We need a polymer suspension insulator for 10 kV overhead lines, where the voltage can reach 12 kV. Line crews will hang it between the crossarm and the conductor clamp, or use it in line at a dead end. Plan on 50,000 a year. It's a middle-priced product: buyers compare quotes, but a dropped conductor costs far more than a better fitting. It lives outdoors for its whole life, in rain, sun and dirt, from -60 to +50 °C.

It's the 70 kN class, so nothing may break or let go below 70 kN of straight pull. We'll pull every unit to 35 kN before shipping, and that must leave no permanent stretch. Electrically I want 95 kV impulse withstand, at least 400 mm of leakage path along the surface and at least 160 mm of air between bare metal ends. Keep it under 400 mm overall, under 110 mm across when locked in service, and under 2.5 kg, because somebody carries a bag of these up a pole.

The hardware on the line is fixed. The top hangs on a standard IEC 60120 size 16 ball: 17 mm shank, head 33.3 mm across and 13.4 mm high. The bottom goes into a clevis with a 16 mm pin and a gap of 17 mm or more. The ball must not come out when the line goes slack and bounces. A lineman has to be able to unlock it on purpose from the pole, with the line dead and slack, at a pull between 50 and 500 N. The locking part must stay with the insulator when it's open, and crews should be able to replace it from ordinary IEC 60372 line stock. Processes and suppliers are up to you.

## Design

**What has to fit in 400 mm**

The insulator does two jobs along one line. It carries 70 kN from a ball to a clevis pin, and it keeps those two ends apart electrically. One continuous core for the pull, with a weatherproof skin around it, lets me choose each material for one job. The core is pultruded glass fibre in epoxy, with all its fibres along the load. The skin is silicone rubber, and each end gets a steel fitting.

Length is the first squeeze. A fitting needs a long grip on the rod, and I arrive below at bores 67 mm deep. If the barrels around those bores were bare, their mouths would have to stand 160 mm apart in air. With the end fittings I need, that makes about 448 mm overall. So I run the rubber over the barrels, 62 mm at each end. The mouths are then only 104.5 mm apart, but they are buried in solid insulation. The bare metal starts where the rubber stops, 228.5 mm apart, and the whole unit is 393 mm long. The price is that the bond between rubber, rod and steel becomes part of the insulation.

**Holding a glass rod without cutting it**

The rod is 17.8 mm in diameter, or 249 mm². At 70 kN it carries 70,000 / 249 = 281 MPa, against roughly 1,000 MPa for this material. The rod body is not the problem; its ends are. A thread or a cross pin cuts the fibres that carry the load. A wedged cone needs a split rod end, and a glued one needs a controlled cure in every fitting. Crimping a steel barrel onto a plain rod takes seconds and leaves the fibres whole, so I crimp.

The grip is 55 mm long, which gives π × 17.8 × 55 = 3,076 mm² of contact and 23 MPa of shear at 70 kN. With a friction of 0.2 the barrel must press at 114 MPa. Normalised C45 usually yields at about 340 MPa, but above 16 mm of thickness the standard guarantees only 305 MPa, and the barrels are normalised solid. So I count on 340 MPa and test each batch for it. A plain barrel of 26 mm outside can hold about 340 × ln(26/17.58) = 133 MPa, or 82 kN, but if the steel yields back early after the crimp it would slip near 62 kN. So each barrel has a raised band, turned to 29.4 mm and pressed to 29 mm by eight curved jaws. That wall can hold about 170 MPa, or 105 kN, and I estimate 80 kN if the steel yields back early. With a 40 mm grip that low figure would be 58 kN, 12 kN short. The bore starts at 18 mm, for an easy push fit, and would spring back to 17.58 mm if the rod were not there, which is 0.22 mm of interference.

The band starts 3 mm from the mouth, so the highest mechanical and electrical stresses don't fall in one place. It ends 9 mm short of the bore's floor, so the wall is free to close. The full pull passes through the 26 mm barrel behind the band: 276 mm² and 253 MPa at 70 kN.

**A socket that holds a slack ball**

The ball slides in from the side, with its shank in a 19.9 mm slot. Tension then draws it into a spherical seat of 23 mm radius, whose lip lies 6.3 mm above the sill of the entry. Under load the ball can't travel back over that sill. On a slack line it could, so something must fill the space under it.

IEC 60372 offers a W-clip or a split pin. The W-clip wants a wide flat slot through the back wall, while the split pin needs one drilled hole, so I take the split pin, bought in size 16 A. It lies across the crown of the ball and leaves it about 3 mm of play, too little to clear the sill. A hump on one leg locks it home. Drawn 38.5 mm, its spread tips sit in a recess behind the ball's room and keep it captive. The pin carries no line load.

The cavity is wider inside than at its slot, and the seat lies behind a sill. A forging die can't form that, and milling it through the slot 50,000 times a year is slow. I investment cast the socket in C45 from a wax pattern moulded around a soluble core, with 4 mm radii in the room. The head is 64.5 mm across and 59 mm high. Zinc takes 0.1 mm from every face, so I draw the openings larger: the slot finishes at 19.7 mm, the room at 35.0 mm and the pin hole at 9.5 mm.

**The clevis end**

The tongue has no undercut, so drop forging suits it and gives sound, ductile steel around the eye. It is forged flat and parts in the blade's middle plane. The flanks are round and release by themselves; the tip and shoulders have 5° of draft.

The blade is 16 mm thick, 16.2 mm with zinc, which leaves 0.8 mm in the tightest clevis. The eye is 18 mm, or 17.8 mm finished, for the 16 mm pin. A width of 36.5 mm leaves about 276 mm² beside the eye, the same as the barrel, so neither is the weak link by much. Beyond the eye there is 10 mm of steel. Counting only that strip, the shear at 70 kN is about 227 MPa. That is past yield in shear but well short of tearing, so a small set near the failing load is acceptable. The brief forbids stretch at 35 kN, where the strip sees 113 MPa against a shear yield of about 176 MPa.

**Leakage path and rain**

A plain rubber tube of this length gives barely 240 mm of surface. Three 96 mm sheds would bring it to about 420 mm, which is little to spare for a life in dirt. I add two 69 mm sheds between them, at a pitch of 26.8 mm, and reach about 488 mm. Five large sheds would also do it, but their rims would line up and let drips bridge from one to the next. Alternate rims are stepped 13.5 mm in radius.

Each shed slopes 4.5° on the socket's side, which is uppermost, so that water runs off. At a dead end the sheds stand upright and drain by themselves. The rims are 1.6 mm thick and the roots have a 4 mm radius. The trunk narrows to 24 mm in the middle, which leaves 3.1 mm of rubber over the rod.

EPDM rubber is cheaper, but it loses its water repellency outdoors. I choose high-temperature-vulcanised silicone with a filler that resists tracking. It is injected and cured directly on the primed core, so there is no sleeve joint to seal. The mould parts along the axis. It can't shut on a crimped band, which carries fine ridges from the jaws, so each collar runs 4 mm past the band and the mould closes on round barrel. The band also keys the rubber.

**Order of work**

1. Normalise and turn both fittings, drill the pin hole and the eye, galvanise, then bore, so that the grip is on bare steel.
2. Saw the ground rod stock to 238.5 mm, chamfer it dry, and clean the rod and bores.
3. Push the rod to the floor of both bores, line the eye up with the socket's opening, and crimp.
4. Pull the core to 35 kN, before any rubber is spent on it.
5. Clean, prime, mould and trim, then pull the unit to 35 kN again, because curing heats the crimp.
6. Push the split pin in from the back, tips first, and spread the tips through the entry.

**Check against the brief**

- **70 kN:** to be tested. Rod, barrels and eye hold on paper; the bending of the socket's open-sided head still has no sum, and needs one before release, at 35 kN too. The crimp is the weak spot. At a friction of 0.2 the band's 170 MPa gives 105 kN; I estimate 138 kN if work hardening helps it, but 80 kN if the steel yields back early. Cure heat and cold are not in those figures and must be worked in; if the low one then drops under 70 kN, the grip must grow. Pull tests on the first moulded units must set the jaw force. More force can't raise the low figure, because the wall's yield caps the pressure. A longer grip can: 40 mm would give 58 kN, so each band grips 55 mm of rod, for 58 × 55 / 40 = 80 kN. Before release, moulded samples must hold 70 kN, also at -60 °C.
- **35 kN without set:** to be tested on every unit. The barrels and the eye's net section see about 127 MPa on average, well under yield, but the edge of the eye and the socket's open side see more.
- **Leakage path 400 mm:** met, about 488 mm.
- **Air gap 160 mm:** met, 228.5 mm.
- **95 kV impulse:** to be tested, together with the bond over the buried mouths.
- **Length, width and mass:** met at 393 mm, 96 mm and about 2.29 kg, against 400 mm, 110 mm and 2.5 kg. Crimping lengthens the barrels by about 2 mm in all, which still fits. The socket is about 62% of the mass, which is the price of its thick cast head.
- **Ball and clevis:** met on the drawn sizes, after zinc: 17 mm shank in a 19.7 mm slot, 33.3 mm head in a 35.0 mm room, its 13.4 mm height in a 15.8 mm entry, and 16.2 mm blade in a 17 mm gap; every socket is gauged.
- **Lock:** the trapped ball and the captive pin are met by the geometry: 3 mm of play against a 6.3 mm sill, and tips over 12 mm wide against a 9.5 mm hole. I estimate a release pull of 135 N, and 75 to 245 N over the spread of friction and hole size; to be tested. The pin hole must also be checked against the supplier's pin.
- **Replaceable from stock:** to be tested with stock pins. The size is standard, but the ball must be out while the old tips are closed and the new ones spread.
- **-60 to +50 °C, outdoors:** to be tested. Silicone suits the range, but C45 loses toughness in deep cold, so the fittings need cold pull tests, and a tougher steel if they fail. Rain, sun and dirt call for an ageing test of rubber, bond and zinc.
- **Cost at 50,000 a year:** not costed; suppliers must quote first. Normalising must run by the basket, since a furnace cycle per fitting would weigh heavily on the price.

design.py (build123d, millimetres) builds the pieces and their assembly, and ends with product, the parts list, where each made piece names the folder of its shop programs. Its other words: bodies: what moves as one, the first standing still; joins: how the copies of a body hold; joints: a tree, each at 0 in the pose drawn; holds_by: the pair that keeps a setting, or hand, or load; flexible: thin and springy; stops: copies that meet at the end of a range; order: each copy with the way it comes from, and how far; show: about six seconds of the product at work; stands: false if it is held, hung or bolted down; mounted: what a wall, door or bench holds; set: formed after fitting; bends: pressed aside as the other moves; in_place: wound, tied or threaded where it sits; carries: the load of its use; yearly: how many are made in a year; spec: the ratings, loads, sizes and flows of such a product; tools: tool points with their payload.

FILE: design.py
from math import cos, radians, sin, sqrt, tan

from build123d import *


# Heights run along the insulator's axis z, from the socket's end face.
LENGTH = 393
LEAN = 45

# Housing: the sheds slope on the socket's side, which is uppermost on the line
HOUSING_FROM, HOUSING_TO = 78, 306.5
COLLAR_D, COLLAR_EDGE = 36, 3
TRUNK_DS = (COLLAR_D, 30, 24, 24, 30, COLLAR_D)
SHED_DS = (96, 69, 96, 69, 96)
FIRST_SHED, SHED_PITCH = 141.2, 26.8
SHED_RIM, SHED_EDGE, SHED_ROOT = 1.6, 0.6, 4
SHED_SLOPE, SHED_DRAFT = 4.5, 0.5

# Rod and barrels. Each is crimped on a raised band, which lies wholly under its collar and keys the rubber;
# behind it the barrel stays round, for the mould to shut on.
BARREL_D = 26
ZINC_T = 0.1
BORE_D, BORE_DEPTH, BORE_CHAMFER, MOUTH_EDGE = 18, 67, 0.5, 2
ROD_D, ROD_CHAMFER = BORE_D - 0.2, 1
OVERLAP = 62  # of each collar on its barrel
CRIMP_LIP, CRIMP_LENGTH = 3, 55
BAND_D, CRIMP_D, CRIMP_BORE = 29.4, 29, ROD_D - 0.22  # the band as turned; band and bore once sprung back
# Eight curved jaws crimp it; the fine ridges between them and the barrel's growth in length are left off
SOCKET_MOUTH, TONGUE_MOUTH = HOUSING_FROM + OVERLAP, HOUSING_TO - OVERLAP
ROD_FROM, ROD_TO = SOCKET_MOUTH - BORE_DEPTH, TONGUE_MOUTH + BORE_DEPTH
SOCKET_BARREL, TONGUE_BARREL = Location((0, 0, SOCKET_MOUTH), (180, 0, 0)), Location((0, 0, TONGUE_MOUTH))

# Socket: IEC 60120 size 16 A (neck 19.2, room 34.5 by 21.6, entry 14.5), with room for zinc and casting scatter
HEAD_D, HEAD_H, HEAD_EDGE, BARREL_ROOT = 64.5, 59, 3, 1
NECK_W, ROOM_D, ROOM_R, ROOF = 19.9, 35.2, 4, 37
ENTRY_H, ENTRY_FLANK, SILL_R, ENTRY_EDGE = 16, 45, 2, 0.6
ROOM_H, SEAT_R, LIP_R = 22.3, 23, 3  # the ball's seat lies behind the sill of the entry
NECK_FLARE = 11  # from the seat outward, so that the ball's shank can swing
HOLE_D, HOLE_SINK, DRILL_POINT = 9.7, 11.5, 0.3  # that standard's split-pin hole, 9.5 once galvanised
RECESS_W, RECESS_H, RECESS_R, RECESS_TO = 22, 6.5, 1, 24  # takes the tips of the drawn clip
CLIP_Z, HOLE_TO = ROOF - 3.5, RECESS_TO - 0.5
SEAT_LIP = ROOF - ROOM_H
SEAT_CENTRE = SEAT_LIP + sqrt(SEAT_R**2 - (NECK_W / 2) ** 2)

# Tongue: for the clevis of 70 kN line fittings, with a gap of 17 or more and a pin of 16
BLADE_W, BLADE_T, BLADE_EDGE = 36.5, 16, 0.8
BLADE_FROM, BLADE_TAPER = 344.5, 13
TIP_W, TIP_TAPER = 22, 5
EYE_D, EYE_AT, EYE_CHAMFER = 18, 374, 0.5
FORGE_DRAFT, SHOULDER_R = 5, 2  # on tip and shoulders

# Clip: split pin IEC 60372 size 16 A, home in the socket; its tips are spread after fitting.
# The eye stops it going in, the hump keeps it locked, the sprung legs keep it drawn, and the tips captive.
CLIP_T, CLIP_H, CLIP_BACK_R, CLIP_R = 3.2, 5.5, 3.8, 4.6
CLIP_EYE_AT, CLIP_EYE_ARC, CLIP_SHOULDER = 36.9, 220, 5.6
CLIP_TIP, CLIP_SPREAD, CLIP_STROKE = 6, 35, 38.5
# The humped leg's bends as (width over both legs, y); it is drawn unsprung, 0.4 into the hole's rim
CLIP_BENDS = ((10.6, 22), (9, 14), (10.2, -16))


def corners(sketch, *places):
    return [sketch.vertices().sort_by_distance(place)[0] for place in places]


def barrel(crimped=True):
    """The bored end of a fitting, from its mouth at z = 0 to the floor of the bore."""
    inner, outer = (CRIMP_BORE, CRIMP_D) if crimped else (BORE_D, BAND_D)
    with BuildPart() as sleeve:
        with BuildSketch(Plane.XZ) as wall:
            with Locations((inner / 2, CRIMP_LIP)):
                Rectangle((outer - inner) / 2, CRIMP_LENGTH, align=Align.MIN)
            chamfer(wall.vertices().group_by(Axis.X)[-1], (outer - BARREL_D) / 2)
            with Locations((BORE_D / 2, 0)):
                Rectangle((BARREL_D - BORE_D) / 2, BORE_DEPTH, align=Align.MIN)
            fillet(corners(wall, (BARREL_D / 2, 0)), MOUTH_EDGE)
            chamfer(corners(wall, (BORE_D / 2, 0)), BORE_CHAMFER)
        revolve(axis=Axis.Z)
    return sleeve.part


def socket_head(stock=0, shank_to=ROD_FROM):
    """The socket without its hollows, on a shank with that stock a side."""
    with BuildPart() as head:
        with BuildSketch(Plane.YZ) as half:
            Rectangle(HEAD_D / 2, HEAD_H, align=Align.MIN)
            Rectangle(BARREL_D / 2 + stock, shank_to, align=Align.MIN)
            fillet(half.vertices().group_by(Axis.X)[-1], HEAD_EDGE)
            fillet(corners(half, (BARREL_D / 2 + stock, HEAD_H)), BARREL_ROOT)
        revolve(axis=Axis.Z)
    return head.part


def socket_room():
    """Neck and entry toward -y, which run past the head, the ball's room, and the clip's recess toward +y."""
    neck, side, sill, past = NECK_W / 2, ROOM_D / 2, ROOF - ENTRY_H, 1
    flank_top = sill + (side - neck) * tan(radians(ENTRY_FLANK))
    seat_rim = SEAT_CENTRE - sqrt(SEAT_R**2 - side**2)
    flare = neck + (SEAT_LIP + past) * tan(radians(NECK_FLARE))
    with BuildPart() as room:
        with BuildSketch(Plane.XZ) as entry:
            Polygon((0, -past), (neck, -past), (neck, sill), (side, flank_top), (side, ROOF), (0, ROOF), align=None)
            fillet(entry.vertices().group_by(Axis.X)[-1], ROOM_R)
            fillet(corners(entry, (neck, sill)), SILL_R)
            mirror(about=Plane.YZ)
        extrude(amount=HEAD_D / 2 + past)
        with BuildSketch(Plane.YZ) as cup:
            with BuildLine():
                Polyline((side, seat_rim), (side, ROOF), (0, ROOF), (0, -past), (flare, -past), (neck, SEAT_LIP))
                RadiusArc((neck, SEAT_LIP), (side, seat_rim), -SEAT_R)
            make_face()
            fillet(cup.vertices().group_by(Axis.X)[-1], ROOM_R)
            fillet(corners(cup, (neck, SEAT_LIP)), LIP_R)
        revolve(axis=Axis.Z)
        with BuildSketch(Plane.XZ), Locations((0, CLIP_Z)):
            RectangleRounded(RECESS_W, RECESS_H, RECESS_R)
        extrude(amount=-RECESS_TO)
    return room.part


def hollow_head():
    """The socket's head with the hollows that are cast."""
    head = socket_head()
    with BuildPart() as socket:
        add(head)
        add(socket_room(), mode=Mode.SUBTRACT)
        rims = socket.edges(Select.LAST).filter_by(lambda edge: head.shell().distance_to(edge @ 0.5) < 0.01)
        fillet(rims.filter_by_position(Axis.Y, -HEAD_D, NECK_W).filter_by(
            lambda edge: edge.bounding_box().size.X <= ROOM_D), ENTRY_EDGE)
    return socket.part


def make_socket(crimped=True):
    hole, sink, back = HOLE_D / 2, HOLE_SINK / 2, HEAD_D / 2
    with BuildPart() as socket:
        add(hollow_head())
        with BuildSketch(Plane.XY.offset(CLIP_Z)):
            Polygon((0, HOLE_TO - DRILL_POINT * HOLE_D), (hole, HOLE_TO), (hole, back + hole - sink),
                    (sink, back), (0, back), align=None)
        revolve(axis=Axis((0, 0, CLIP_Z), (0, 1, 0)), mode=Mode.SUBTRACT)
        with Locations(SOCKET_BARREL):
            add(barrel(crimped))
    return socket.part


def blade(stock=0, shank_from=ROD_TO):
    """The tongue without its holes: round flanks between two flats, on a shank with that stock a side."""
    draft, flat, flank = tan(radians(FORGE_DRAFT)), BLADE_T / 2, BLADE_W / 2
    with BuildPart() as forging:
        with BuildSketch(Plane.XZ) as half:
            Polygon((0, BLADE_FROM), (BARREL_D / 2, BLADE_FROM), (flank, BLADE_FROM + BLADE_TAPER),
                    (flank, LENGTH - TIP_TAPER), (TIP_W / 2, LENGTH), (0, LENGTH), align=None)
            with Locations((0, shank_from)):
                Rectangle(BARREL_D / 2 + stock, EYE_AT - shank_from, align=Align.MIN)
            fillet(half.vertices().filter_by(lambda corner: corner.X > 1 and corner.Y > shank_from + 1), SHOULDER_R)
        revolve(axis=Axis.Z)
        with BuildSketch(Plane.YZ) as side:
            Polygon((0, shank_from), (flank, shank_from), (flank, BLADE_FROM - (flank - flat) * draft),
                    (flat, BLADE_FROM), (flat, LENGTH - flat * draft), (0, LENGTH), align=None)
            fillet(corners(side, (flat, BLADE_FROM)), SHOULDER_R)
            mirror(about=Plane.YZ)
        extrude(amount=BLADE_W, both=True, mode=Mode.INTERSECT)
        fillet(forging.faces().filter_by(Plane.XZ).edges().filter_by(Axis.Z), BLADE_EDGE)
    return forging.part


def make_tongue(crimped=True):
    with BuildPart() as tongue:
        add(blade())
        with BuildSketch(Plane.XZ), Locations((0, EYE_AT)):
            Circle(EYE_D / 2)
        extrude(amount=BLADE_T, both=True, mode=Mode.SUBTRACT)
        chamfer(tongue.edges(Select.LAST).filter_by(GeomType.CIRCLE), EYE_CHAMFER)
        with Locations(TONGUE_BARREL):
            add(barrel(crimped))
    return tongue.part


def make_rod():
    with BuildPart() as rod:
        with BuildSketch(Plane.XY.offset(ROD_FROM)):
            Circle(ROD_D / 2)
        extrude(amount=ROD_TO - ROD_FROM)
        chamfer(rod.edges().filter_by(GeomType.CIRCLE), ROD_CHAMFER)
    return rod.part


def make_housing():
    ends = [(COLLAR_D / 2, HOUSING_FROM), (COLLAR_D / 2, HOUSING_TO)]
    sheds, roots, rims = [], [], []
    for i, d in enumerate(SHED_DS):
        z, r, before, after = FIRST_SHED + i * SHED_PITCH, d / 2, TRUNK_DS[i] / 2, TRUNK_DS[i + 1] / 2
        rims += [(r, z - SHED_RIM / 2), (r, z + SHED_RIM / 2)]
        roots += [(before, z - SHED_RIM / 2 - (r - before) * tan(radians(SHED_SLOPE))),
                  (after, z + SHED_RIM / 2 + (r - after) * tan(radians(SHED_DRAFT)))]
        sheds += [roots[-2], *rims[-2:], roots[-1]]
    with BuildPart() as housing:
        with BuildSketch(Plane.XZ) as half:
            Polygon((ROD_D / 2, HOUSING_FROM), ends[0], *sheds, ends[1], (ROD_D / 2, HOUSING_TO), align=None)
            fillet(corners(half, *roots), SHED_ROOT)
            fillet(corners(half, *rims), SHED_EDGE)
            fillet(corners(half, *ends), COLLAR_EDGE)
        revolve(axis=Axis.Z)
        with Locations(SOCKET_BARREL, TONGUE_BARREL):
            add(barrel(), mode=Mode.SUBTRACT)
        with BuildSketch(SOCKET_BARREL, TONGUE_BARREL):
            Circle(BARREL_D / 2 - MOUTH_EDGE)
        extrude(amount=OVERLAP, mode=Mode.SUBTRACT)
    return housing.part


def clip_line():
    """The middle of the clip's wire: tip, straight leg, eye, waist, hump, sprung leg and tip."""
    back = (CLIP_T - HOLE_D) / 2 + ZINC_T
    bends = [Vector(back + width - CLIP_T, y) for width, y in CLIP_BENDS]
    heel, crook = Vector(back, bends[-1].Y), Vector(back, CLIP_EYE_AT)
    left, right = (Vector(0, -CLIP_TIP).rotate(Axis.Z, side * CLIP_SPREAD) for side in (-1, 1))
    with BuildLine() as line:
        FilletPolyline(heel + left, heel, crook, radius=CLIP_R)
        eye = JernArc(crook, (0, 1), CLIP_R, -CLIP_EYE_ARC)
        FilletPolyline(eye @ 1, eye @ 1 + (eye % 1) * CLIP_SHOULDER, *bends, bends[-1] + right, radius=CLIP_R)
    return line.wire()


def make_clip():
    path = clip_line()
    with BuildPart() as clip:
        with BuildSketch(Plane(path @ 0, x_dir=(path % 0).rotate(Axis.Z, -90), z_dir=path % 0)):
            Rectangle(CLIP_T, CLIP_H)
            with Locations((CLIP_BACK_R - CLIP_T / 2, 0)):
                Circle(CLIP_BACK_R, mode=Mode.INTERSECT)
        sweep(path=path)
    return clip.part


LIFT = (HEAD_D / 2 - HEAD_EDGE) * sin(radians(LEAN)) + HEAD_EDGE * (1 - cos(radians(LEAN)))
POSE = Location((0, 0, LIFT), (0, -LEAN, 0))
ALONG = Vector(0, 0, 1).rotate(Axis.Y, -LEAN)


def on_axis(z):
    return list(POSE.position + ALONG * z)


if __name__ == "__main__":
    assembly = Compound(children=[
        POSE * make_socket(),  # Socket-1
        POSE * make_rod(),  # Rod-1
        POSE * make_tongue(),  # Tongue-1
        POSE * make_housing(),  # Housing-1
        POSE * Location((0, 0, CLIP_Z)) * make_clip(),  # Clip-1
    ])

product = {
    "name": "Composite suspension insulator, 10 kV, 70 kN",
    "yearly": 50000,
    "pieces": {
        "Socket": {"folder": "socket", "material": "steel C45", "finish": "zinc steel", "set": True},
        "Rod": {"folder": "rod", "material": "pultruded GRP", "finish": "#b9c48f plastic"},
        "Tongue": {"folder": "tongue", "material": "steel C45", "finish": "zinc steel", "set": True},
        "Housing": {"folder": "housing", "material": "silicone HTV", "finish": "#b0b4b5 plastic"},
        "Clip": {"bought": "locking clip, split pin IEC 60372 size 16 A", "material": "stainless spring steel 301",
                 "finish": "stainless steel", "grams": 17, "flexible": True},
    },
    "bodies": {"insulator": ["Socket-1", "Rod-1", "Tongue-1", "Housing-1"], "clip": ["Clip-1"]},
    "joins": [["Socket-1", "Rod-1", "crimp"], ["Tongue-1", "Rod-1", "crimp"],
              *[["Housing-1", insert, "overmould"] for insert in ("Rod-1", "Socket-1", "Tongue-1")]],
    "joints": [{"name": "unlock", "type": "slide", "on": "insulator", "moves": "clip", "at": on_axis(CLIP_Z),
                "axis": [0, 1, 0], "range": [0, CLIP_STROKE], "holds_by": ["Clip-1", "Socket-1"]}],
    # A hard pull on the drawn clip closes its legs, and the tips stop it dead 4 further on
    "stops": [{"joint": "unlock", "at": at, "between": ["Clip-1", "Socket-1"]} for at in (0, CLIP_STROKE)],
    "bends": [["Clip-1", "Socket-1"]],
    "order": [
        {"put": ["Rod-1"]},
        {"put": ["Socket-1"], "from": list(-ALONG), "travel": BORE_DEPTH + 5},
        {"put": ["Tongue-1"], "from": list(ALONG), "travel": BORE_DEPTH + 5},
        {"put": ["Housing-1"], "in_place": "poured"},  # injected and hot cured on the crimped core
        {"put": ["Clip-1"], "from": [0, 1, 0], "travel": HEAD_D},  # tips first, which are then spread
    ],
    "show": [{"move": {"unlock": at}, "seconds": 1.5} for at in (CLIP_STROKE, 0, CLIP_STROKE, 0)],
    "stands": False,
    "mounted": ["Socket-1"],  # it hangs and swivels on the line's ball link, socket uppermost
    # 70 kN is the rated failing load and no lasting one; every unit is proved at 35 kN
    "carries": [{"on": ["Tongue-1"], "newtons": 70000, "way": list(ALONG)}],
    "spec": {
        "volts": 10000, "hz": 50, "bil_kv": 95, "grams": 2290,
        "mates": [["Socket-1", "socket 16", on_axis(SEAT_LIP), list(-ALONG)],
                  ["Tongue-1", "clevis pin 16", on_axis(EYE_AT), [0, -1, 0]]],
        "swap": {"pull": [0, 1, 0], "grip": "Socket-1", "release": "unlock", "live": False, "tools": True},
    },
}
